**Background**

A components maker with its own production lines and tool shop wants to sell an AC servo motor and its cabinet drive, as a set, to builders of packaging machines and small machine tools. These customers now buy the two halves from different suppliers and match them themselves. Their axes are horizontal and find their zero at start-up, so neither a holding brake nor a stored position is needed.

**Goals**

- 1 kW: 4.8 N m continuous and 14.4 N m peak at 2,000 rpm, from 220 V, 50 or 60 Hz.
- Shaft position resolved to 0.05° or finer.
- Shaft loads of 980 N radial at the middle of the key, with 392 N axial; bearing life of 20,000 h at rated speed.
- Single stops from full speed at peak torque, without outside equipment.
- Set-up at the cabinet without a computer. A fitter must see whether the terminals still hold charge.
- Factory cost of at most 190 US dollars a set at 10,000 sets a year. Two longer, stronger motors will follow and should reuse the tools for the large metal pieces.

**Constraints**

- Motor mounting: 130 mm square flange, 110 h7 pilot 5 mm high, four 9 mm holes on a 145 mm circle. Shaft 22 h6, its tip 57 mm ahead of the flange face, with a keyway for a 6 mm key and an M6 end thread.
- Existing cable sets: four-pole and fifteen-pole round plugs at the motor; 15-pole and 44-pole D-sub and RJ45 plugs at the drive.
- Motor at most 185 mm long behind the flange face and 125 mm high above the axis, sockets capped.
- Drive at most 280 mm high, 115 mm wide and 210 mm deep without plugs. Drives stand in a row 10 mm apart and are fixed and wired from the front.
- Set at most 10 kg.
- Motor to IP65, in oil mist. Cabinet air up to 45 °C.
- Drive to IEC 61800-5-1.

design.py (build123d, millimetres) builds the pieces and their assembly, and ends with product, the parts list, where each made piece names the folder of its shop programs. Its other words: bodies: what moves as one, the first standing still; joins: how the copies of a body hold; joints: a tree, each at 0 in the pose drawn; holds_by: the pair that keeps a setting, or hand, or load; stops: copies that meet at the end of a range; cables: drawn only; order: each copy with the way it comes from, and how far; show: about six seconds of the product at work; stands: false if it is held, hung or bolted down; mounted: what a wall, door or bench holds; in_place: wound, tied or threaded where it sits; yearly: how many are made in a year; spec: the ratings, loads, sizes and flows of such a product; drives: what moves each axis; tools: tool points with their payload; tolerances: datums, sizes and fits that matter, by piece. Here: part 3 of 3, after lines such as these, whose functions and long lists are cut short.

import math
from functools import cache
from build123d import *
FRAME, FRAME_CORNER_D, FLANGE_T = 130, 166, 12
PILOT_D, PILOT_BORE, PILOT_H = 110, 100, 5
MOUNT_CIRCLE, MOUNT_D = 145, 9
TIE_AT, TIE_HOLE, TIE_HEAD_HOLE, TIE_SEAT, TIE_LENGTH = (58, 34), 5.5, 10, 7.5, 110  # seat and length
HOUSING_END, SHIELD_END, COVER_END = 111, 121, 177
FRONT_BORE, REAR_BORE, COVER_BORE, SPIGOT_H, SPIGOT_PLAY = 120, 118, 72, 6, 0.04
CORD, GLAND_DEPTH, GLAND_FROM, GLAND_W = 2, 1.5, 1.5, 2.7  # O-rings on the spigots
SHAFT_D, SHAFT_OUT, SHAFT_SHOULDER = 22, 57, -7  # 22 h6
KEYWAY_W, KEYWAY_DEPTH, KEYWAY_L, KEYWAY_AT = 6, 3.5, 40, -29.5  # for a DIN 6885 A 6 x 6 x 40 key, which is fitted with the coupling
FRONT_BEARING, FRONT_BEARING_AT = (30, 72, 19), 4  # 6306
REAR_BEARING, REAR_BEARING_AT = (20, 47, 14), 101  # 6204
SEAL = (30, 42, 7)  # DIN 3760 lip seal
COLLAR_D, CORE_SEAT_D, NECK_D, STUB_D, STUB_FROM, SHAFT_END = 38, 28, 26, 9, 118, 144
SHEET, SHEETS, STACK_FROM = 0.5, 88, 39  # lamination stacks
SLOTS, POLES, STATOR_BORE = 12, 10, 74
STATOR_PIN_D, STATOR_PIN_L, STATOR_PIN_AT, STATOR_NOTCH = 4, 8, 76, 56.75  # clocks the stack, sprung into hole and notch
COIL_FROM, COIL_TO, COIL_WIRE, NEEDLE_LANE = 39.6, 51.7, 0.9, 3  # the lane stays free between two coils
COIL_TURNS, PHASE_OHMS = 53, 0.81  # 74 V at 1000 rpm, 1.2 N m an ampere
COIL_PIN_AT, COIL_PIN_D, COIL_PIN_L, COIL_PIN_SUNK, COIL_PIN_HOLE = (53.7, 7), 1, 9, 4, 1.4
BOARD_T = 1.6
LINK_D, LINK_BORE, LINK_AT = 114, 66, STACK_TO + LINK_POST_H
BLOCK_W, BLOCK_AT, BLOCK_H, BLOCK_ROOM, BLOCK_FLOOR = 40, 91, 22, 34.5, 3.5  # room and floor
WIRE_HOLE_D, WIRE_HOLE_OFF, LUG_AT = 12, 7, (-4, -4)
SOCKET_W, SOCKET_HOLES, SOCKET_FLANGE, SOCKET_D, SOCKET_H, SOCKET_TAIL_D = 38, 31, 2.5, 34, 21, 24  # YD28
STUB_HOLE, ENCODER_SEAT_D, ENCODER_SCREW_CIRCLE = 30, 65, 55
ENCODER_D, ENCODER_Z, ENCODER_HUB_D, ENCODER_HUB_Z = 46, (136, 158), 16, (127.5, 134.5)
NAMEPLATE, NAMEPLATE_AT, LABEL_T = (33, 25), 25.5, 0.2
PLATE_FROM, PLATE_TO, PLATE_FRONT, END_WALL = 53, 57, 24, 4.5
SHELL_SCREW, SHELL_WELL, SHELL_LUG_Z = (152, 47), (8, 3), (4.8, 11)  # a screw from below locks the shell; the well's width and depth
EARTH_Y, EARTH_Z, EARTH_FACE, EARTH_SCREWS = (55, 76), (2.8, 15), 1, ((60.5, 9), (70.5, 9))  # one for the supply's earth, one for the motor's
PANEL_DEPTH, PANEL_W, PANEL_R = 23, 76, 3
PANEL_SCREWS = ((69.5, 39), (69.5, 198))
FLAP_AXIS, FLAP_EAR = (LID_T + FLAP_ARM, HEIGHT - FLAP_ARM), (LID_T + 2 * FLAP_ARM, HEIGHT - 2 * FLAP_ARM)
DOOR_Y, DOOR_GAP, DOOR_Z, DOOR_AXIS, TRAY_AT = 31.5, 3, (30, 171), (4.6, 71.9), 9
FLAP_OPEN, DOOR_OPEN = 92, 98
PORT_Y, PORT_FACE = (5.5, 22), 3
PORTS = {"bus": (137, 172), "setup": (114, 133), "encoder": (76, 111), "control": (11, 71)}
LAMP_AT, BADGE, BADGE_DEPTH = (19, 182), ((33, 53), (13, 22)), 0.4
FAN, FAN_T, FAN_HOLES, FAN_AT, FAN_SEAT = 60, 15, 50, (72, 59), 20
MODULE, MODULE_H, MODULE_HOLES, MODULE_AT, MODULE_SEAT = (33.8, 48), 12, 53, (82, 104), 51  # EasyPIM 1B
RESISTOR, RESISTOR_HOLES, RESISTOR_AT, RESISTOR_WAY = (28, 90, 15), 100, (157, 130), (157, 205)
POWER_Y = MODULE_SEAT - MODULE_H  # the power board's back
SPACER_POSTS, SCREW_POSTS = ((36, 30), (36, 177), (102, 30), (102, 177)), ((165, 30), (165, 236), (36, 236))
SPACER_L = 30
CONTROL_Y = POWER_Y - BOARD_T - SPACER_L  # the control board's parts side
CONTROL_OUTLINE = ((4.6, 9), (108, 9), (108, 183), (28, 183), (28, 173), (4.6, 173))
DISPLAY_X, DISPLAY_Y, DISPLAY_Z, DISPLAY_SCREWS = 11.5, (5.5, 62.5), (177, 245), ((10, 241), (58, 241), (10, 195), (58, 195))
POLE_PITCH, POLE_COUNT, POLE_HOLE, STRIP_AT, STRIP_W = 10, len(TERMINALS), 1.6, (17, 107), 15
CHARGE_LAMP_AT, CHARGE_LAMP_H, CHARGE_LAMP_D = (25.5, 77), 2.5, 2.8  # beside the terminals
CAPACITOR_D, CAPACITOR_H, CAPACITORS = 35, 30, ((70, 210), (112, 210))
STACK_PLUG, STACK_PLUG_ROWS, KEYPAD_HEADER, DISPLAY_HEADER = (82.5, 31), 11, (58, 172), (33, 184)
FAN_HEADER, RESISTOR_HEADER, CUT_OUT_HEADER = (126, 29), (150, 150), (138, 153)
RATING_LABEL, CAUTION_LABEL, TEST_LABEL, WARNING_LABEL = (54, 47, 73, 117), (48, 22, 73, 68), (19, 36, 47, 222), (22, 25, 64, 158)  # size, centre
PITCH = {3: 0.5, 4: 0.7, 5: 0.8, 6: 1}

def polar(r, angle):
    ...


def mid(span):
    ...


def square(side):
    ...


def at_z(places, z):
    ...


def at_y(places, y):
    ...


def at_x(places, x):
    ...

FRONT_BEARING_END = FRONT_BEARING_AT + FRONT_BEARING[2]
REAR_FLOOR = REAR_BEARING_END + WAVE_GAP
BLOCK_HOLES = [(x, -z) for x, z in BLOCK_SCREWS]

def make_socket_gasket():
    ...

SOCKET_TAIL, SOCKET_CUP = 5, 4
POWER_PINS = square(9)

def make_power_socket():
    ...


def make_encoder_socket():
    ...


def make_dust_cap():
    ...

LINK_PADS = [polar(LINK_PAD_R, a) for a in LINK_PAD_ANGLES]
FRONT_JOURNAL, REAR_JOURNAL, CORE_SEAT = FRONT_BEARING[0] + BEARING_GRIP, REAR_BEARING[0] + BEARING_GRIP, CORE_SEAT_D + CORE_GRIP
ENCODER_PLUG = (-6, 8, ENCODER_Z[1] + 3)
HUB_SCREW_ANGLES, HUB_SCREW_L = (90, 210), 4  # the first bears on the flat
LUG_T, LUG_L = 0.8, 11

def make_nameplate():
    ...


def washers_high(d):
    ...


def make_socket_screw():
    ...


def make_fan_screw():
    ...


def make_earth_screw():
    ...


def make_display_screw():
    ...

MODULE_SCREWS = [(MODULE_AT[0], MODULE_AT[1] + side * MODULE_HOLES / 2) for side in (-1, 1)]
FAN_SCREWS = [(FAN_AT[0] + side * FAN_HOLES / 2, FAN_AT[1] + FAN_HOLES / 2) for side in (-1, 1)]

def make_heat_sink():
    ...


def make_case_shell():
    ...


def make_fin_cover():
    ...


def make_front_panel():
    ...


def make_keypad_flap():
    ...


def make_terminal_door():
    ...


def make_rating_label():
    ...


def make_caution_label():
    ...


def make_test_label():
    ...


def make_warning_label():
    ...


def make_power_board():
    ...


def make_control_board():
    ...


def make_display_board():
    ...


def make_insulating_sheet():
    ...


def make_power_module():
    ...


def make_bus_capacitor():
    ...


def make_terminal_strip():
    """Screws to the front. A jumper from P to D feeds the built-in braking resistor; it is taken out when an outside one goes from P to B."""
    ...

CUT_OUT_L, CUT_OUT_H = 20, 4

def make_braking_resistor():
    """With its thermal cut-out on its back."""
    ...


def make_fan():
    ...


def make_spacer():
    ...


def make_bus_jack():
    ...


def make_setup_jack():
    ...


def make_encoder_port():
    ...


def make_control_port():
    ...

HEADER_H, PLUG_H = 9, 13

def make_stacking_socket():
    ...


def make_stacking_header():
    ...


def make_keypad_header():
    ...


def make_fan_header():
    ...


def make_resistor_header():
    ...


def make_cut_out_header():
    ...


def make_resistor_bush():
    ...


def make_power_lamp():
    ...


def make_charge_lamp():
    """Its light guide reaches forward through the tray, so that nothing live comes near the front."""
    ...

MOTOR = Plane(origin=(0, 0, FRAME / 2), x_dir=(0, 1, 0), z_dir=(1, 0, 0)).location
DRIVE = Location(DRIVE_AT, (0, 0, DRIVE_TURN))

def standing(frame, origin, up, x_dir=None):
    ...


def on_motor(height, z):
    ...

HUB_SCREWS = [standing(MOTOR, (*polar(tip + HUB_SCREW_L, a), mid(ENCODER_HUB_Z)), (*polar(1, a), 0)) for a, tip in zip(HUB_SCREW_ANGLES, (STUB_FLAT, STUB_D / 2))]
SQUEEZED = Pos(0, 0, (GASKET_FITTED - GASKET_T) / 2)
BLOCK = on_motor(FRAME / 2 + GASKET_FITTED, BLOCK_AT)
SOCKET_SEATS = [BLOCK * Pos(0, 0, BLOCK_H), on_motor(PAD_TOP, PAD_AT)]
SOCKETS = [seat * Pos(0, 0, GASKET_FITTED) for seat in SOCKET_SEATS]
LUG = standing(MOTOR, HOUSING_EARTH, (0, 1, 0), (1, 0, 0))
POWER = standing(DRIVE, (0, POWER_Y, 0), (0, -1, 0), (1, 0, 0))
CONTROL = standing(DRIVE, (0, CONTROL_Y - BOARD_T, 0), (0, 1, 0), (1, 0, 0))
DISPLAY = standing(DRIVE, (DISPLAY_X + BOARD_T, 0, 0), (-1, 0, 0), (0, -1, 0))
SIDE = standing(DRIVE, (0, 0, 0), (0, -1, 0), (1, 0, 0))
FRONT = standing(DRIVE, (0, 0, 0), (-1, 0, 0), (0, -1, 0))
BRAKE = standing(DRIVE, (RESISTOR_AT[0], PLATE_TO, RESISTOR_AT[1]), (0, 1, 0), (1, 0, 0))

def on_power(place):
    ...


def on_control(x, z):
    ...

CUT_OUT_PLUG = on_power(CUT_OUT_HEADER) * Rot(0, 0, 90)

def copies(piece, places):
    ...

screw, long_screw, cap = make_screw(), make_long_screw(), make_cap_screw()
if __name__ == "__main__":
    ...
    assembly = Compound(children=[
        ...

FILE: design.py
        *copies(long_screw, [BLOCK * Pos(*p, BLOCK_FLOOR) for p in BLOCK_HOLES]),  # Block screw
        *copies(make_socket_gasket(), [seat * SQUEEZED for seat in SOCKET_SEATS]),  # Socket gasket
        SOCKETS[0] * make_power_socket(),  # Power socket-1
        SOCKETS[1] * make_encoder_socket(),  # Encoder socket-1
        *copies(make_socket_screw(), [place * Pos(*p, SOCKET_FLANGE) for place in SOCKETS for p in square(SOCKET_HOLES)]),  # Socket screw
        *copies(make_dust_cap(), SOCKETS),  # Dust cap
        on_motor(FRAME / 2, NAMEPLATE_AT) * make_nameplate(),  # Nameplate-1
        DRIVE * make_heat_sink(),  # Heat sink-1
        DRIVE * Pos(*FAN_AT, FAN_SEAT - FAN_T) * make_fan(),  # Fan-1
        *copies(make_fan_screw(), [standing(DRIVE, p, (0, 0, -1)) for p in at_z(FAN_SCREWS, FAN_SEAT - FAN_T)]),  # Fan screw
        BRAKE * make_braking_resistor(),  # Braking resistor-1
        *copies(screw, [BRAKE * Pos(0, side * RESISTOR_HOLES / 2, 4) for side in (-1, 1)]),  # Resistor screw
        standing(DRIVE, *at_y([RESISTOR_WAY], PLATE_TO), (0, 1, 0)) * make_resistor_bush(),  # Resistor bush-1
        SIDE * Pos(0, 0, -PLATE_FROM) * make_insulating_sheet(),  # Insulating sheet-1
        SIDE * Pos(*MODULE_AT, -MODULE_SEAT) * make_power_module(),  # Power module-1
        *copies(cap, [SIDE * Pos(*p, 2 - MODULE_SEAT) for p in MODULE_SCREWS]),  # Module screw
        POWER * make_power_board(),  # Power board-1
        DRIVE * make_terminal_strip(),  # Terminal strip-1
        *copies(make_bus_capacitor(), map(on_power, CAPACITORS)),  # Bus capacitor
        on_power(CHARGE_LAMP_AT) * make_charge_lamp(),  # Charge lamp-1
        on_power(STACK_PLUG) * make_stacking_socket(),  # Stacking socket-1
        on_control(*STACK_PLUG) * make_stacking_header(),  # Stacking header-1
        CUT_OUT_PLUG * make_cut_out_header(),  # Cut-out header-1
        on_power(FAN_HEADER) * make_fan_header(),  # Fan header-1
        on_power(RESISTOR_HEADER) * make_resistor_header(),  # Resistor header-1
        *copies(make_spacer(), map(on_power, SPACER_POSTS)),  # Spacer
        *copies(screw, [*map(on_power, SCREW_POSTS), *(SIDE * Pos(*p, BOARD_T - CONTROL_Y) for p in SPACER_POSTS)]),  # Board screw
        CONTROL * make_control_board(),  # Control board-1
        on_control(PORT_FACE, mid(PORTS["bus"])) * make_bus_jack(),  # Bus jack-1
        on_control(PORT_FACE, mid(PORTS["setup"])) * make_setup_jack(),  # Setup jack-1
        on_control(CONTROL_OUTLINE[0][0], mid(PORTS["encoder"])) * make_encoder_port(),  # Encoder port-1
        on_control(CONTROL_OUTLINE[0][0], mid(PORTS["control"])) * make_control_port(),  # Control port-1
        *copies(make_keypad_header(), [on_control(*KEYPAD_HEADER), standing(DRIVE, (DISPLAY_X + BOARD_T, *DISPLAY_HEADER), (1, 0, 0), (0, 1, 0))]),  # Keypad header
        DISPLAY * make_display_board(),  # Display board-1
        FRONT * Pos(-LAMP_AT[0], LAMP_AT[1], -DISPLAY_X) * make_power_lamp(),  # Power lamp-1
        *copies(make_display_screw(), [standing(DRIVE, p, (1, 0, 0)) for p in at_x(DISPLAY_SCREWS, DISPLAY_X + BOARD_T)]),  # Display screw
        DRIVE * make_case_shell(),  # Case shell-1
        standing(DRIVE, (*SHELL_SCREW, SHELL_WELL[1]), (0, 0, -1)) * screw,  # Shell screw-1
        DRIVE * make_fin_cover(),  # Fin cover-1
        DRIVE * make_front_panel(),  # Front panel-1
        *copies(screw, [standing(DRIVE, p, (-1, 0, 0)) for p in at_x(PANEL_SCREWS, PLATE_FRONT - 2)]),  # Panel screw
        *copies(make_earth_screw(), [standing(DRIVE, p, (-1, 0, 0)) for p in at_x(EARTH_SCREWS, EARTH_FACE)]),  # Earth screw
        DRIVE * make_keypad_flap(),  # Keypad flap-1
        DRIVE * make_terminal_door(),  # Terminal door-1
        SIDE * Pos(RATING_LABEL[2:]) * make_rating_label(),  # Rating label-1
        SIDE * Pos(CAUTION_LABEL[2:]) * make_caution_label(),  # Caution label-1
        SIDE * Pos(TEST_LABEL[2:]) * make_test_label(),  # Test label-1
        FRONT * Pos(-WARNING_LABEL[2], WARNING_LABEL[3]) * make_warning_label(),  # Warning label-1
    ])


# ---------------------------------------------------------------- the product
def named(piece, count, first=1):
    return [f"{piece}-{k}" for k in range(first, count + 1)]


def point(frame, *at):
    return [round(v, 3) for v in (frame * Pos(*at)).position]


def way(frame, *along):
    return [round(v, 6) for v in (frame * Pos(*along)).position - frame.position]


def made(name, material, finish, **more):
    return {name: {"folder": name.lower().replace(" ", "_"), "material": material, "finish": finish, **more}}


def bought(name, what, finish=None, material=None, grams=None, **more):
    known = {"finish": finish, "material": material, "grams": grams}
    return {name: {"bought": what, **{k: v for k, v in known.items() if v}, **more}}


def put(names, frame, along, travel):
    return {"put": [names] if isinstance(names, str) else names, "from": way(frame, *along), "travel": travel}


def fit(d, z, size, **more):
    """A round seat about the motor's axis."""
    return {"at": [d / 2, 0, z], "size": size, **more}


def drawing(datums, *features):
    return {"general": "ISO 2768-mK", "datums": datums, "features": list(features)}


def level(r, z, within):
    """A face square to the motor's axis."""
    return {"at": [r, 0, z], "place": within}


def sems(name, d, length):
    thread = {"male": True, "d": d, "pitch": PITCH[d], "from": [0, 0, 0], "to": [0, 0, washers_high(d) - length]}
    return bought(name, f"pan head screw M{d} x {length} with captive spring and plain washers, GB 9074.4", "zinc steel", "steel", threads=[thread])


def service_loop(stops, pin):
    """A lead's turn inside the socket block, through (radius, angle, height) to the cup of a pin."""
    cup = (SOCKETS[0], (*POWER_PINS[pin], CUPS), (*polar(1, 180 + 90 * pin), 0.5))
    return [*((BLOCK, (*polar(r, angle), z), (*polar(1, angle + 90), 0)) for r, angle, z in stops), cup]


def lead(d, finish, *stops):
    """A cable through (frame, point, direction) stops."""
    return {"d": d, "finish": finish, "through": [["frame", point(frame, *at), way(frame, *along)] for frame, at, along in stops]}


PX, NX, PY, NY, PZ, NZ = (1, 0, 0), (-1, 0, 0), (0, 1, 0), (0, -1, 0), (0, 0, 1), (0, 0, -1)
BLACK, GREY, LID = "#1d1d20 paint", "#47474b plastic", "#252528 plastic"
STATOR_SHEETS, ROTOR_SHEETS = named("Stator lamination", SHEETS), named("Rotor lamination", SHEETS)
MAGNETS, COILS = named("Rotor magnet", 2 * POLES), named("Stator coil", SLOTS)
COIL_PIN_NAMES, WEDGES = named("Coil pin", 2 * SLOTS), named("Slot wedge", SLOTS)
ROTOR_HALVES = {"front half": (ROTOR_SHEETS[:SHEETS // 2], MAGNETS[:POLES]), "rear half": (ROTOR_SHEETS[SHEETS // 2:], MAGNETS[POLES:])}
ENCODER_NAME = "hollow-shaft optical encoder with its own bearings and spring plate, 2500 lines with UVW tracks for 10 poles, 5 V 0.15 A"
POWER_PARTS = [*named("Bus capacitor", 2), "Stacking socket-1", "Fan header-1", "Resistor header-1", "Cut-out header-1", "Charge lamp-1"]
CUPS = -SOCKET_TAIL - SOCKET_CUP
WAY_Z = BLOCK_AT + WIRE_HOLE_OFF + 2.3
# U, V, W: place in the bush, turn in the block, pin, colour. The turns let the socket be soldered beside the block, and coil up as it is twisted into place.
PHASE_LEADS = [(2.2, ((8.5, -20, 10), (13.5, 95, 14.5), (16, 150, 10), (15, 260, 12.5), (17.5, 315, 7.5)), 0, "red plastic"),
               (0, ((11, -5, 16.5), (10.5, 70, 16.5), (14.5, 175, 7.5), (17.5, 215, 7.5)), 3, "blue plastic"),
               (-2.2, ((16.5, -40, 15), (15.5, 10, 15.5), (18, 140, 15.5)), 2, "black plastic")]
EARTH_LOOP = (((6.5, 110, 5.5), (6.5, 185, 4.5), (6.5, 265, 3.5), (17.5, 35, 7.5)), 1)

product = {
    "name": "AC servo motor with drive",
    "yearly": 10000,
    "pieces": {
        **made("Housing", "aluminium 6063-T6", BLACK),
        **made("Front shield", "aluminium A380", "aluminium", inside=BLACK),  # painted black all over but for the flange face, pilot and seats
        **made("Rear shield", "aluminium A380", BLACK),
        **made("Encoder cover", "aluminium A380", BLACK),
        **made("Socket block", "aluminium A380", BLACK),
        **made("Shaft", "steel C45", "steel"),
        **made("Stator lamination", "electrical steel M400-50A", "steel"),
        **made("Rotor lamination", "electrical steel M400-50A", "steel"),
        **made("Balance ring", "aluminium 6061-T6", "aluminium"),
        **made("Tooth insulator", "PA6-GF30 V0", "#e6dfc8 plastic"),
        **made("Link board", "FR4", "green"),
        **made("Block gasket", "rubber NBR", "black rubber"),
        **made("Socket gasket", "rubber NBR", "black rubber"),
        **made("Heat sink", "aluminium A380", "aluminium"),
        **made("Case shell", "PC-ABS V0", GREY),
        **made("Fin cover", "PC-ABS V0", GREY),
        **made("Front panel", "PC-ABS V0", GREY),
        **made("Keypad flap", "PC V0", LID, flexible=True),  # its ears spring into their eyes; smoked, and the digits shine through
        **made("Terminal door", "PC V0", LID, flexible=True),  # its ears spring over their pins, and its catch bends
        **made("Insulating sheet", "PC V0", "black plastic"),
        **made("Power board", "FR4", "green"),
        **made("Control board", "FR4", "green"),
        **made("Display board", "FR4", "green"),
        **{k: v for name in ("Nameplate", "Rating label", "Caution label", "Test label", "Warning label") for k, v in made(name, "PET", "white plastic").items()},
        **bought("Stator pin", f"coiled spring pin ISO 8750 {STATOR_PIN_D} x {STATOR_PIN_L}", "blackened steel", "spring steel", 0.5),
        **bought("Slot liner", "aramid slot paper 0.25, class F", "#e8dcb0 plastic", "aramid paper", 0.5),  # cut and folded from the roll
        **bought("Slot wedge", "aramid slot wedge 0.5 with phase separator, T section, class F", "#d9c27a plastic", "aramid paper", 0.6),
        **bought("Coil pin", f"winding terminal pin {COIL_PIN_D} x {COIL_PIN_L} with knurled foot, tinned", "tin", "brass", 0.06),
        **bought("Stator coil", f"enamelled copper wire {COIL_WIRE}, class F, {COIL_TURNS} turns of the 1 kW motor winding", "copper", "copper", 44),
        **bought("Rotor magnet", "NdFeB N38SH arc magnet 19 x 22 x 3.3", "nickel", "NdFeB", 8.3),
        **bought("Rotor band", "glass fibre banding tape 0.3, resin bonded", "#c9b877 plastic", "glass fibre", 5),
        **bought("Front bearing outer ring", "BEARING 6306", grams=240),
        **bought("Front bearing inner ring", "BEARING 6306", grams=110),
        **bought("Rear bearing outer ring", "BEARING 6204", grams=74),
        **bought("Rear bearing inner ring", "BEARING 6204", grams=32),
        **bought("Bore circlip", "circlip DIN 472 72 x 2.5", "blackened steel", "spring steel", 18, flexible=True),
        **bought("Shaft circlip", "circlip DIN 471 30 x 1.5", "blackened steel", "spring steel", 3, flexible=True),
        **bought("Wave washer", "wave spring washer for bearing 6204, 46.4 x 39.5, 3 high free, 100 N", "blackened steel", "spring steel", 2),
        **bought("Shaft seal", "lip seal DIN 3760 A 30 x 42 x 7", "black rubber", "rubber FKM", 9),
        **bought("Front O-ring", f"ORING {FRONT_BORE - 3}x{CORD}"),
        **bought("Rear O-ring", f"ORING {REAR_BORE - 3}x{CORD}"),
        **bought("Cover O-ring", f"ORING {COVER_BORE - 3}x{CORD}"),
        **bought("Encoder", ENCODER_NAME, "black plastic", "aluminium", 75),
        **bought("Encoder disc", ENCODER_NAME, "chrome", "steel", 20, threads=[
            {"male": False, "d": 3, "pitch": 0.5, "from": [*polar(ENCODER_HUB_D / 2, a), mid(ENCODER_HUB_Z)], "to": [*polar(STUB_D / 2, a), mid(ENCODER_HUB_Z)]} for a in HUB_SCREW_ANGLES]),
        **bought("Power socket", "flange socket YD28, 4 pins, 25 A 500 V, IP65", BLACK, "zinc", 55),
        **bought("Encoder socket", "flange socket YD28, 15 pins, 5 A, IP65", BLACK, "zinc", 55),
        **bought("Dust cap", "dust cap with strap for YD28 sockets", "#3a3a3e rubber", "rubber NBR", 5),
        **bought("Earth lug", "serrated ring terminal M4 for 1 mm2 earth wire", "tin", "copper", 0.7),
        **bought("Lead bush", "silicone grommet for a 12 hole in a 6.5 wall", "black rubber", "silicone", 0.5),
        **bought("Resistor bush", "silicone grommet for a 10 hole in a 4 wall", "black rubber", "silicone", 0.3),
        **bought("Tie screw", f"ISO4762 M5x{TIE_LENGTH}", "blackened steel"),
        **bought("Disc screw", f"ISO4026 M3x{HUB_SCREW_L}", "blackened steel"),
        **{k: v for name in ("Cover screw", "Module screw") for k, v in bought(name, "ISO4762 M4x10", "blackened steel").items()},
        **bought("Block screw", "ISO7045 M3x10"),
        **{k: v for name in ("Encoder screw", "Resistor screw", "Board screw", "Panel screw", "Shell screw") for k, v in bought(name, "ISO7045 M3x8").items()},
        **bought("Fan screw", "ISO7045 M3x20"),
        **bought("Lug screw", "ISO7045 M4x6"),
        **sems("Socket screw", 3, 10),
        **sems("Earth screw", 4, 8),
        **bought("Display screw", "TAPPING 2.2x6.5"),
        **bought("Fan", "axial fan 60 x 60 x 15, 12 V 1.8 W", "black plastic", "PBT", 42),
        **bought("Braking resistor", "aluminium-clad braking resistor 50 ohm 60 W with thermal cut-out, opens at 150 C", "aluminium", "aluminium", 90),
        **bought("Power module", "IGBT power module FP30R06W1E3, 600 V 30 A, rectifier, brake chopper and thermistor", "#e9e6dc plastic", "PBT", 24),
        **bought("Bus capacitor", "electrolytic capacitor 470 uF 400 V, snap-in 35 x 30", "#1c2a55 plastic", "aluminium", 42),
        **bought("Terminal strip", f"barrier terminal strip, {POLE_COUNT} poles at {POLE_PITCH} mm, right angle, 300 V 30 A, with one jumper", "black plastic", "PA6-GF30 V0", 60),
        **bought("Stacking socket", f"board-to-board socket 2 x {STACK_PLUG_ROWS} at 2.54, 3 A", "black plastic", "PBT", 2),
        **bought("Stacking header", f"board-to-board stacking header 2 x {STACK_PLUG_ROWS} at 2.54, for boards {SPACER_L} apart, 3 A", "black plastic", "PBT", 4),
        **bought("Cut-out header", "JST XH header, 3 pins, with plug", "white plastic", "PA6", 1),
        **bought("Keypad header", "IDC box header 2 x 5 with plug", "black plastic", "PBT", 3),
        **bought("Fan header", "JST XH header, 2 pins, with plug", "white plastic", "PA6", 1),
        **bought("Resistor header", "JST VH header, 2 pins at 7.92, with plug, 10 A", "white plastic", "PA6", 2),
        **bought("Spacer", f"hexagon spacer M3 x {SPACER_L}, male and female", "brass", "brass", 6, threads=[
            {"male": True, "d": 3, "pitch": 0.5, "from": [0, 0, 0], "to": [0, 0, -8]}, {"male": False, "d": 3, "pitch": 0.5, "from": [0, 0, SPACER_L], "to": [0, 0, SPACER_L - 9]}]),
        **bought("Bus jack", "RJ45 socket, two ports, shielded, latch down", "nickel", "PBT", 10, inside="black plastic"),
        **bought("Setup jack", "RJ45 socket, shielded, latch up", "nickel", "PBT", 5, inside="black plastic"),
        **bought("Encoder port", "D-sub socket HD 15, right angle, with jack screws", "nickel", "PBT", 11, inside="black plastic"),
        **bought("Control port", "D-sub socket HD 44, right angle, with jack screws", "nickel", "PBT", 20, inside="black plastic"),
        **bought("Charge lamp", "LED 3 mm red, 2 V 2 mA, in a right-angle holder with light guide", "#c0281e plastic", "PC", 0.4),
        **bought("Power lamp", "LED 3 mm green, 2 V 10 mA, on a spacer", "#1f7a45 plastic", "epoxy", 0.4),
    },
    "bodies": {
        "frame": ["Housing-1"],  # motor and drive are two units, each bolted down by itself
        "rotor": ["Shaft-1", *ROTOR_SHEETS, *MAGNETS, "Rotor band-1", *named("Balance ring", 2), "Front bearing inner ring-1", "Rear bearing inner ring-1", "Shaft circlip-1", "Encoder disc-1", *named("Disc screw", 2)],
        "flap": ["Keypad flap-1"],
        "door": ["Terminal door-1", "Warning label-1"],
    },

    # The motor's screws and the fan's go in with thread-locker, and the power module lies on thermal paste; neither is listed
    "joins": [
        *([a, b, "glue"] for sheets in (STATOR_SHEETS, ROTOR_SHEETS) for a, b in zip(sheets, sheets[1:])),  # bonding varnish on the strip
        *([sheet, "Housing-1", "press"] for sheet in STATOR_SHEETS),  # the housing is shrunk on at 180 C
        *([sheet, "Shaft-1", "press"] for sheet in ROTOR_SHEETS),
        *([ring, "Shaft-1", "press"] for ring in (*named("Balance ring", 2), "Front bearing inner ring-1", "Rear bearing inner ring-1")),
        *([magnet, ROTOR_SHEETS[SHEETS // 4 + k // POLES * SHEETS // 2], "glue"] for k, magnet in enumerate(MAGNETS)),  # to every sheet under it
        *([magnet, "Rotor band-1", "tie"] for magnet in MAGNETS),
        *([liner, STATOR_SHEETS[SHEETS // 2], "glue"] for liner in named("Slot liner", SLOTS)),  # the varnish bonds liners, insulators and coils to the whole stack
        *([wedge, liner, "glue"] for wedge, liner in zip(WEDGES, named("Slot liner", SLOTS))),
        *([ring, sheet, "press"] for ring, sheets in zip(named("Tooth insulator", 2), (STATOR_SHEETS[-4:], STATOR_SHEETS[:4])) for sheet in sheets),
        *([coil, ring, "tie"] for coil in COILS for ring in named("Tooth insulator", 2)),
        *([pin, other, how] for k, pin in enumerate(COIL_PIN_NAMES) for other, how in (("Tooth insulator-1", "press"), (COILS[k // 2], "solder"), ("Link board-1", "solder"))),
        ["Stator pin-1", "Housing-1", "press"],
        ["Bore circlip-1", "Front shield-1", "snap"], ["Shaft circlip-1", "Shaft-1", "snap"], ["Shaft seal-1", "Front shield-1", "press"],
        ["Dust cap-1", "Power socket-1", "press"], ["Dust cap-2", "Encoder socket-1", "press"], ["Nameplate-1", "Housing-1", "glue"],
        ["Lead bush-1", "Housing-1", "press"], ["Resistor bush-1", "Heat sink-1", "press"], ["Insulating sheet-1", "Heat sink-1", "glue"],
        *([part, "Power board-1", "solder"] for part in ("Power module-1", "Terminal strip-1", *POWER_PARTS)),
        *([part, "Control board-1", "solder"] for part in ("Bus jack-1", "Setup jack-1", "Encoder port-1", "Control port-1", "Stacking header-1", "Keypad header-1")),
        *([part, "Display board-1", "solder"] for part in ("Keypad header-2", "Power lamp-1")),
        ["Case shell-1", "Heat sink-1", "snap"], ["Fin cover-1", "Heat sink-1", "snap"], ["Front panel-1", "Case shell-1", "snap"],
        *([f"{name} label-1", "Case shell-1", "glue"] for name in ("Rating", "Caution", "Test")), ["Warning label-1", "Terminal door-1", "glue"],
    ],
    "joints": [
        {"name": "shaft", "type": "hinge", "on": "frame", "moves": "rotor", "at": point(MOTOR, 0, 0, 0), "axis": way(MOTOR, *PZ)},
        {"name": "flap", "type": "hinge", "on": "frame", "moves": "flap", "at": point(DRIVE, FLAP_AXIS[0], PANEL_W / 2, FLAP_AXIS[1]), "axis": way(DRIVE, *PY), "range": [0, FLAP_OPEN], "holds_by": ["Keypad flap-1", "Front panel-1"]},
        # The door's catch holds it shut; open, it swings freely on its upright pins
        {"name": "door", "type": "hinge", "on": "frame", "moves": "door", "at": point(DRIVE, *DOOR_AXIS, mid(DOOR_Z)), "axis": way(DRIVE, *NZ), "range": [0, DOOR_OPEN], "holds_by": ["Terminal door-1", "Front panel-1"]},
    ],
    "stops": [{"joint": joint, "at": at, "between": [lid, "Front panel-1"]} for joint, lid, far in (("flap", "Keypad flap-1", FLAP_OPEN), ("door", "Terminal door-1", DOOR_OPEN)) for at in (0, far)],
    "drives": [{"joint": "shaft", "by": ["Stator coil-1", "Rotor magnet-1"], "rated": 4.8, "peak": 14.4, "speed": 12000, "brake": False}],
    "tools": [{"on": "Shaft-1", "at": point(MOTOR, 0, 0, KEYWAY_AT), "payload_kg": 0}],  # it carries no payload; its loads are in spec
    # Rails:
    #   mains 220 V 6 A at L1, L2, L3 -> rectifier in the power module -> bus 310 V -> six IGBTs -> U, V, W, 4.5 A rated, 14.5 A peak
    #   mains 220 V 0.1 A at L1C, L2C -> supply module -> 12 V 0.85 A on the safe side (fan, control board) -> 3.3 V for the current sensors
    #   12 V -> two reinforced converters -> 15 V 68 mA (gate drivers) and 12 V 84 mA (inrush relay) -> 5 V (isolators, comparator) on the bus side
    #   12 V -> 5 V 1 A on the control board (encoder, line driver) -> 3.3 V 0.3 A (processor, display)
    # Protection:
    #   the installer's 10 A breaker before L1, L2, L3; varistors, Y capacitors and a fusible inrush resistor; a T1A fuse in L1C
    #   28 A in any phase, 30 A in the emitters' shunt or a hot braking resistor pulls the fault line, which shuts all seven gates in hardware and raises the alarm output
    #   the resistor's cut-out also drops the inrush relay; bus voltage and the module's heat are watched
    #   the charge lamp is lit by the bus, which bleeds to 60 V within a minute, and by the control supply; the ports' shells are earthed through the spacers
    # Loads:
    #   winding: U, V, W -> installer's power cable -> power socket -> three leads -> link board -> coils in star; earth lead to the lug
    #   encoder: encoder port -> installer's encoder cable -> encoder socket -> lead -> plug on the encoder
    #   fan: fan header; braking resistor: brake IGBT, resistor header; its cut-out: cut-out header; heat sink thermistor: in the module
    #   stop: the host's stop circuit drops the mains contactor and the enable input on the control port
    "cables": [
        *(lead(2, finish, (MOTOR, (*pad, LINK_AT + BOARD_T), PZ), (MOTOR, (3 * x, 43, WAY_Z + 4.5), (-0.2 * x, 1, 0)), (MOTOR, (x, FRAME / 2 - 8.5, WAY_Z), PY),
               (MOTOR, (x, FRAME / 2 + 2, WAY_Z), PY), *service_loop(loop, pin))
          for pad, (x, loop, pin, finish) in zip(LINK_PADS, PHASE_LEADS)),
        lead(2, "#8fb52a plastic", (LUG, (LUG_L - 1.5, 0, 3), (-0.4, 0.6, 0.7)), *service_loop(*EARTH_LOOP)),
        lead(4, "grey plastic", (MOTOR, ENCODER_PLUG, NX), (MOTOR, (-23, -9, 164), NY), (MOTOR, (0, -27, 167), PX), (MOTOR, (27, 0, 166), PY),
             (MOTOR, (13, 26, 154), (-0.7, 0.5, -0.6)), (SOCKETS[1], (0, 0, CUPS), PZ)),  # a loop lets the cover off before the plug is drawn
        # The keypad's ten cores have a 300 V sheath as second insulation, and a loop, so that they are plugged in before the panel is seated.
        lead(4, "grey plastic", (on_control(*KEYPAD_HEADER), (0, -3, PLUG_H - 2), NY), (DRIVE, (45, 16, 202), (-0.2, 0, 1)), (DRIVE, (44, 16, 213), PZ), (DRIVE, (33.5, 24, 226), (-0.8, 0.6, 0)),
             (DRIVE, (23, 32, 213), NZ), (DRIVE, (DISPLAY_X + BOARD_T + PLUG_H - 2, DISPLAY_HEADER[0], DISPLAY_HEADER[1] + 3), NZ)),
        *(lead(1.3, finish, (DRIVE, (FAN_AT[0] + FAN / 2, FAN_AT[1] - 27, FAN_SEAT - 5 - x), PX), (DRIVE, (FAN_HEADER[0] - 6 + x, 18, FAN_HEADER[1] - 10 - x), (0.4, -0.3, 1)),
               (on_power(FAN_HEADER), (x, 0, PLUG_H), NZ)) for x, finish in ((-1.25, "black plastic"), (1.25, "red plastic"))),  # pin 1 is ground, pin 2 is +12 V
        *(lead(2, "white plastic", (BRAKE, (side * 7, -RESISTOR[1] / 2, 10), NY), (DRIVE, (RESISTOR_WAY[0] + side * 1.3, PLATE_TO + 2, RESISTOR_WAY[1] - 1.2), NY),
               (DRIVE, (RESISTOR_WAY[0] + side * 1.3, POWER_Y - 8, RESISTOR_WAY[1] - 1.2), NY), (DRIVE, (RESISTOR_HEADER[0] + side * 3 + 3, 16, 175), NZ),
               (on_power(RESISTOR_HEADER), (side * 4, 0, PLUG_H), NZ)) for side in (-1, 1)),
        *(lead(1.5, "yellow plastic", (BRAKE, (side * 2, -CUT_OUT_L / 2, RESISTOR[2] + CUT_OUT_H / 2), NY), (DRIVE, (RESISTOR_WAY[0] + side * 1.5, PLATE_TO + 17, RESISTOR_WAY[1] - 14), PZ),
               (DRIVE, (RESISTOR_WAY[0] + side, PLATE_TO + 2, RESISTOR_WAY[1] + 1.5), NY), (DRIVE, (RESISTOR_WAY[0] + side, POWER_Y - 12, RESISTOR_WAY[1] + 1.5), NY),
               (DRIVE, (CUT_OUT_HEADER[0] + 8 + 1.2 * side, 11, 185), (-0.4, 0, -1)), (CUT_OUT_PLUG, (-side * 2.5, 0, PLUG_H), NZ)) for side in (-1, 1)),
    ],
    "order": [
        {"group": "pin ring", "steps": [
            {"put": ["Tooth insulator-1"]},
            put(COIL_PIN_NAMES, MOTOR, PZ, 10)]},
        {"group": "stator", "steps": [
            {"put": STATOR_SHEETS[:1]},
            *(put(sheet, MOTOR, PZ, 5) for sheet in STATOR_SHEETS[1:]),
            put("@pin ring", MOTOR, PZ, 10),
            put("Tooth insulator-2", MOTOR, NZ, 10),
            put(named("Slot liner", SLOTS), MOTOR, PZ, 65),
            {"put": COILS, "in_place": "wound"},
            put(WEDGES, MOTOR, PZ, 65),
            put("Link board-1", MOTOR, PZ, 10)]},
        *({"group": half, "steps": [
            {"put": sheets[:1]},
            *(put(sheet, MOTOR, PZ, 5) for sheet in sheets[1:]),
            put(magnets, MOTOR, PZ, 25)]} for half, (sheets, magnets) in ROTOR_HALVES.items()),
        {"group": "rotor", "steps": [
            {"put": ["Shaft-1"]},
            put("Balance ring-1", MOTOR, PZ, 115),
            *(put(f"@{half}", MOTOR, PZ, 110) for half in ROTOR_HALVES),
            put("Balance ring-2", MOTOR, PZ, 70),
            {"put": ["Rotor band-1"], "in_place": "wound"},
            put(["Rear bearing inner ring-1", "Rear bearing outer ring-1"], MOTOR, PZ, 50)]},
        {"group": "front end", "steps": [
            {"put": ["Front shield-1"]},
            put(["Front bearing outer ring-1", "Front bearing inner ring-1"], MOTOR, PZ, 25),
            put("Bore circlip-1", MOTOR, PZ, 10),
            put("Front O-ring-1", MOTOR, PZ, 15),
            put("@rotor", MOTOR, PZ, 90),
            put("Shaft circlip-1", MOTOR, NZ, 70),
            put("Shaft seal-1", MOTOR, NZ, 70)]},
        {"group": "rear end", "steps": [
            {"put": ["Rear shield-1"]},
            put(["Rear O-ring-1", "Wave washer-1"], MOTOR, NZ, 20),
            put("Cover O-ring-1", MOTOR, PZ, 10)]},
        {"put": ["Housing-1"]},
        put("@stator", MOTOR, NZ, 90),
        put("Stator pin-1", MOTOR, PY, 12),
        put("@front end", MOTOR, NZ, 140),
        put("@rear end", MOTOR, PZ, 50),
        put(named("Tie screw", 4), MOTOR, NZ, 130),
        put(["Encoder-1", "Encoder disc-1"], MOTOR, PZ, 30),
        *(put(name, place, PZ, 35) for name, place in zip(named("Disc screw", 2), HUB_SCREWS)),
        # Phasing: a direct current from U to V holds the rotor, and the case is turned in its slots to the edge of track U before these screws are tightened.
        put(named("Encoder screw", 3), MOTOR, PZ, 50),
        put("Encoder cover-1", MOTOR, PZ, 50),
        put(named("Cover screw", 4), MOTOR, PZ, 65),
        put(["Lead bush-1", "Earth lug-1", "Nameplate-1"], MOTOR, PY, 12),
        put("Lug screw-1", MOTOR, PY, 12),
        put("Block gasket-1", MOTOR, PY, 10),
        put("Socket block-1", MOTOR, PY, 10),
        put(named("Block screw", 4), MOTOR, PY, 35),
        put(named("Socket gasket", 2), MOTOR, PY, 40),
        put(["Power socket-1", "Encoder socket-1"], MOTOR, PY, 50),
        put(named("Socket screw", 8), MOTOR, PY, 60),
        put(named("Dust cap", 2), MOTOR, PY, 60),
        {"group": "power unit", "steps": [
            {"put": ["Power board-1"]},
            put([*POWER_PARTS], DRIVE, NY, 10),
            put(["Terminal strip-1", "Power module-1"], DRIVE, PY, 10)]},  # the module's pins go in in full view, and are soldered once it is screwed down
        {"group": "control unit", "steps": [
            {"put": ["Control board-1"]},
            put(["Bus jack-1", "Setup jack-1", "Encoder port-1", "Control port-1", "Stacking header-1", "Keypad header-1"], DRIVE, PY, 10)]},
        {"group": "display", "steps": [
            {"put": ["Display board-1"]},
            put("Power lamp-1", DRIVE, NX, 10),
            put("Keypad header-2", DRIVE, PX, 10)]},
        {"group": "front", "steps": [
            {"put": ["Front panel-1"]},
            put("@display", DRIVE, PX, 40),
            put(named("Display screw", 4), DRIVE, PX, 30)]},
        {"group": "drive", "steps": [
            {"put": ["Heat sink-1"]},
            put("Fan-1", DRIVE, NZ, 30),
            put(named("Fan screw", 2), DRIVE, NZ, 30),
            put(["Braking resistor-1", "Resistor bush-1"], DRIVE, PY, 55),
            put(named("Resistor screw", 2), DRIVE, PY, 55),
            put("Insulating sheet-1", DRIVE, NY, 60),
            put("@power unit", DRIVE, NY, 60),
            put(named("Module screw", 2), DRIVE, NY, 65),
            put([*named("Spacer", 4), *named("Board screw", 3)], DRIVE, NY, 50),
            put("@control unit", DRIVE, NY, 30),
            put(named("Board screw", 7, 4), DRIVE, NY, 20),
            put("Case shell-1", DRIVE, NY, 65),
            put("Shell screw-1", DRIVE, NZ, 20),
            put("Fin cover-1", DRIVE, PY, 50),
            put("@front", DRIVE, NX, 45),
            put([*named("Panel screw", 2), *named("Earth screw", 2)], DRIVE, NX, 40),
            put(["Keypad flap-1", "Terminal door-1"], DRIVE, NX, 20),
            put(["Rating label-1", "Caution label-1", "Test label-1"], DRIVE, NY, 5),
            put("Warning label-1", DRIVE, NX, 5)]},
        put("@drive", DRIVE, NY, 50),
    ],
    "show": [
        {"move": {"flap": 85, "door": 85}, "seconds": 1},
        {"light": True, "seconds": 0.4},
        {"move": {"shaft": 1080}, "seconds": 2, "steady": True},
        {"move": {"shaft": 900}, "seconds": 0.8},
        {"move": {"shaft": 720}, "seconds": 0.8},
        {"move": {"flap": 0, "door": 0}, "seconds": 1},
    ],
    "tolerances": {
        "Front shield": drawing([[FRAME / 2 - 3, 0, 0], [PILOT_D / 2, 0, -2]], fit(PILOT_D, -2, "h7"), fit(FRONT_BEARING[1], FRONT_BEARING_AT + 7, "H7", position=0.03, ra=0.8),
                                fit(SEAL[1], 0, "H8", position=0.05), fit(FRONT_BORE - SPIGOT_PLAY, FLANGE_T + 1, "h7", position=0.03),
                                level(FRAME / 2 - 1, FLANGE_T, 0.05), level(FRONT_BEARING[1] / 2 - 3, FRONT_BEARING_AT, 0.05)),
        "Rear shield": drawing([[FRAME / 2 - 3, 0, HOUSING_END], [(REAR_BORE - SPIGOT_PLAY) / 2, 0, HOUSING_END - 1]], fit(REAR_BORE - SPIGOT_PLAY, HOUSING_END - 1, "h7"),
                               fit(REAR_BEARING[1], REAR_BEARING_AT + 7, "H7", position=0.03, ra=0.8), level(STUB_HOLE / 2 + 5, REAR_FLOOR, 0.05)),
        "Housing": drawing([[FRAME / 2 - 3, 0, FLANGE_T], [FRONT_BORE / 2, 0, STACK_FROM]], fit(FRONT_BORE, STACK_FROM, [-0.03, 0]), fit(REAR_BORE, HOUSING_END - 10, "H7", position=0.03),
                           level(FRAME / 2 - 3, HOUSING_END, 0.1)),
        "Shaft": drawing([[COLLAR_D / 2 - 1, 0, FRONT_BEARING_END], [FRONT_JOURNAL / 2, 0, FRONT_BEARING_AT + 7]], fit(FRONT_JOURNAL, FRONT_BEARING_AT + 7, "js6", ra=0.4),
                         fit(REAR_JOURNAL, REAR_BEARING_AT + 7, "js6", position=0.02, ra=0.4), fit(SHAFT_D, KEYWAY_AT, "h6", position=0.02, ra=0.8),
                         fit(STUB_D, STUB_FROM + 5, "h6", position=0.01), level(NECK_D / 2 - 1, REAR_BEARING_AT, 0.1)),
    },
    "stands": False,
    "mounted": ["Front shield-1", "Heat sink-1"],
    "spec": {
        "grams": 9500,
        "volts": 220, "watts": 1000,
        "loads": [{"on": "Shaft-1", "newtons": 980, "way": [0, 0, -1], "at": point(MOTOR, 0, 0, KEYWAY_AT)}, {"on": "Shaft-1", "newtons": 392, "way": [1, 0, 0], "at": point(MOTOR, 0, 0, -SHAFT_OUT)},
                  {"joint": "shaft", "newton_metres": 14.4}],
        "mates": [["Front shield-1", f"PCD {MOUNT_CIRCLE}"], ["Shaft-1", "M6"]],
    },
}
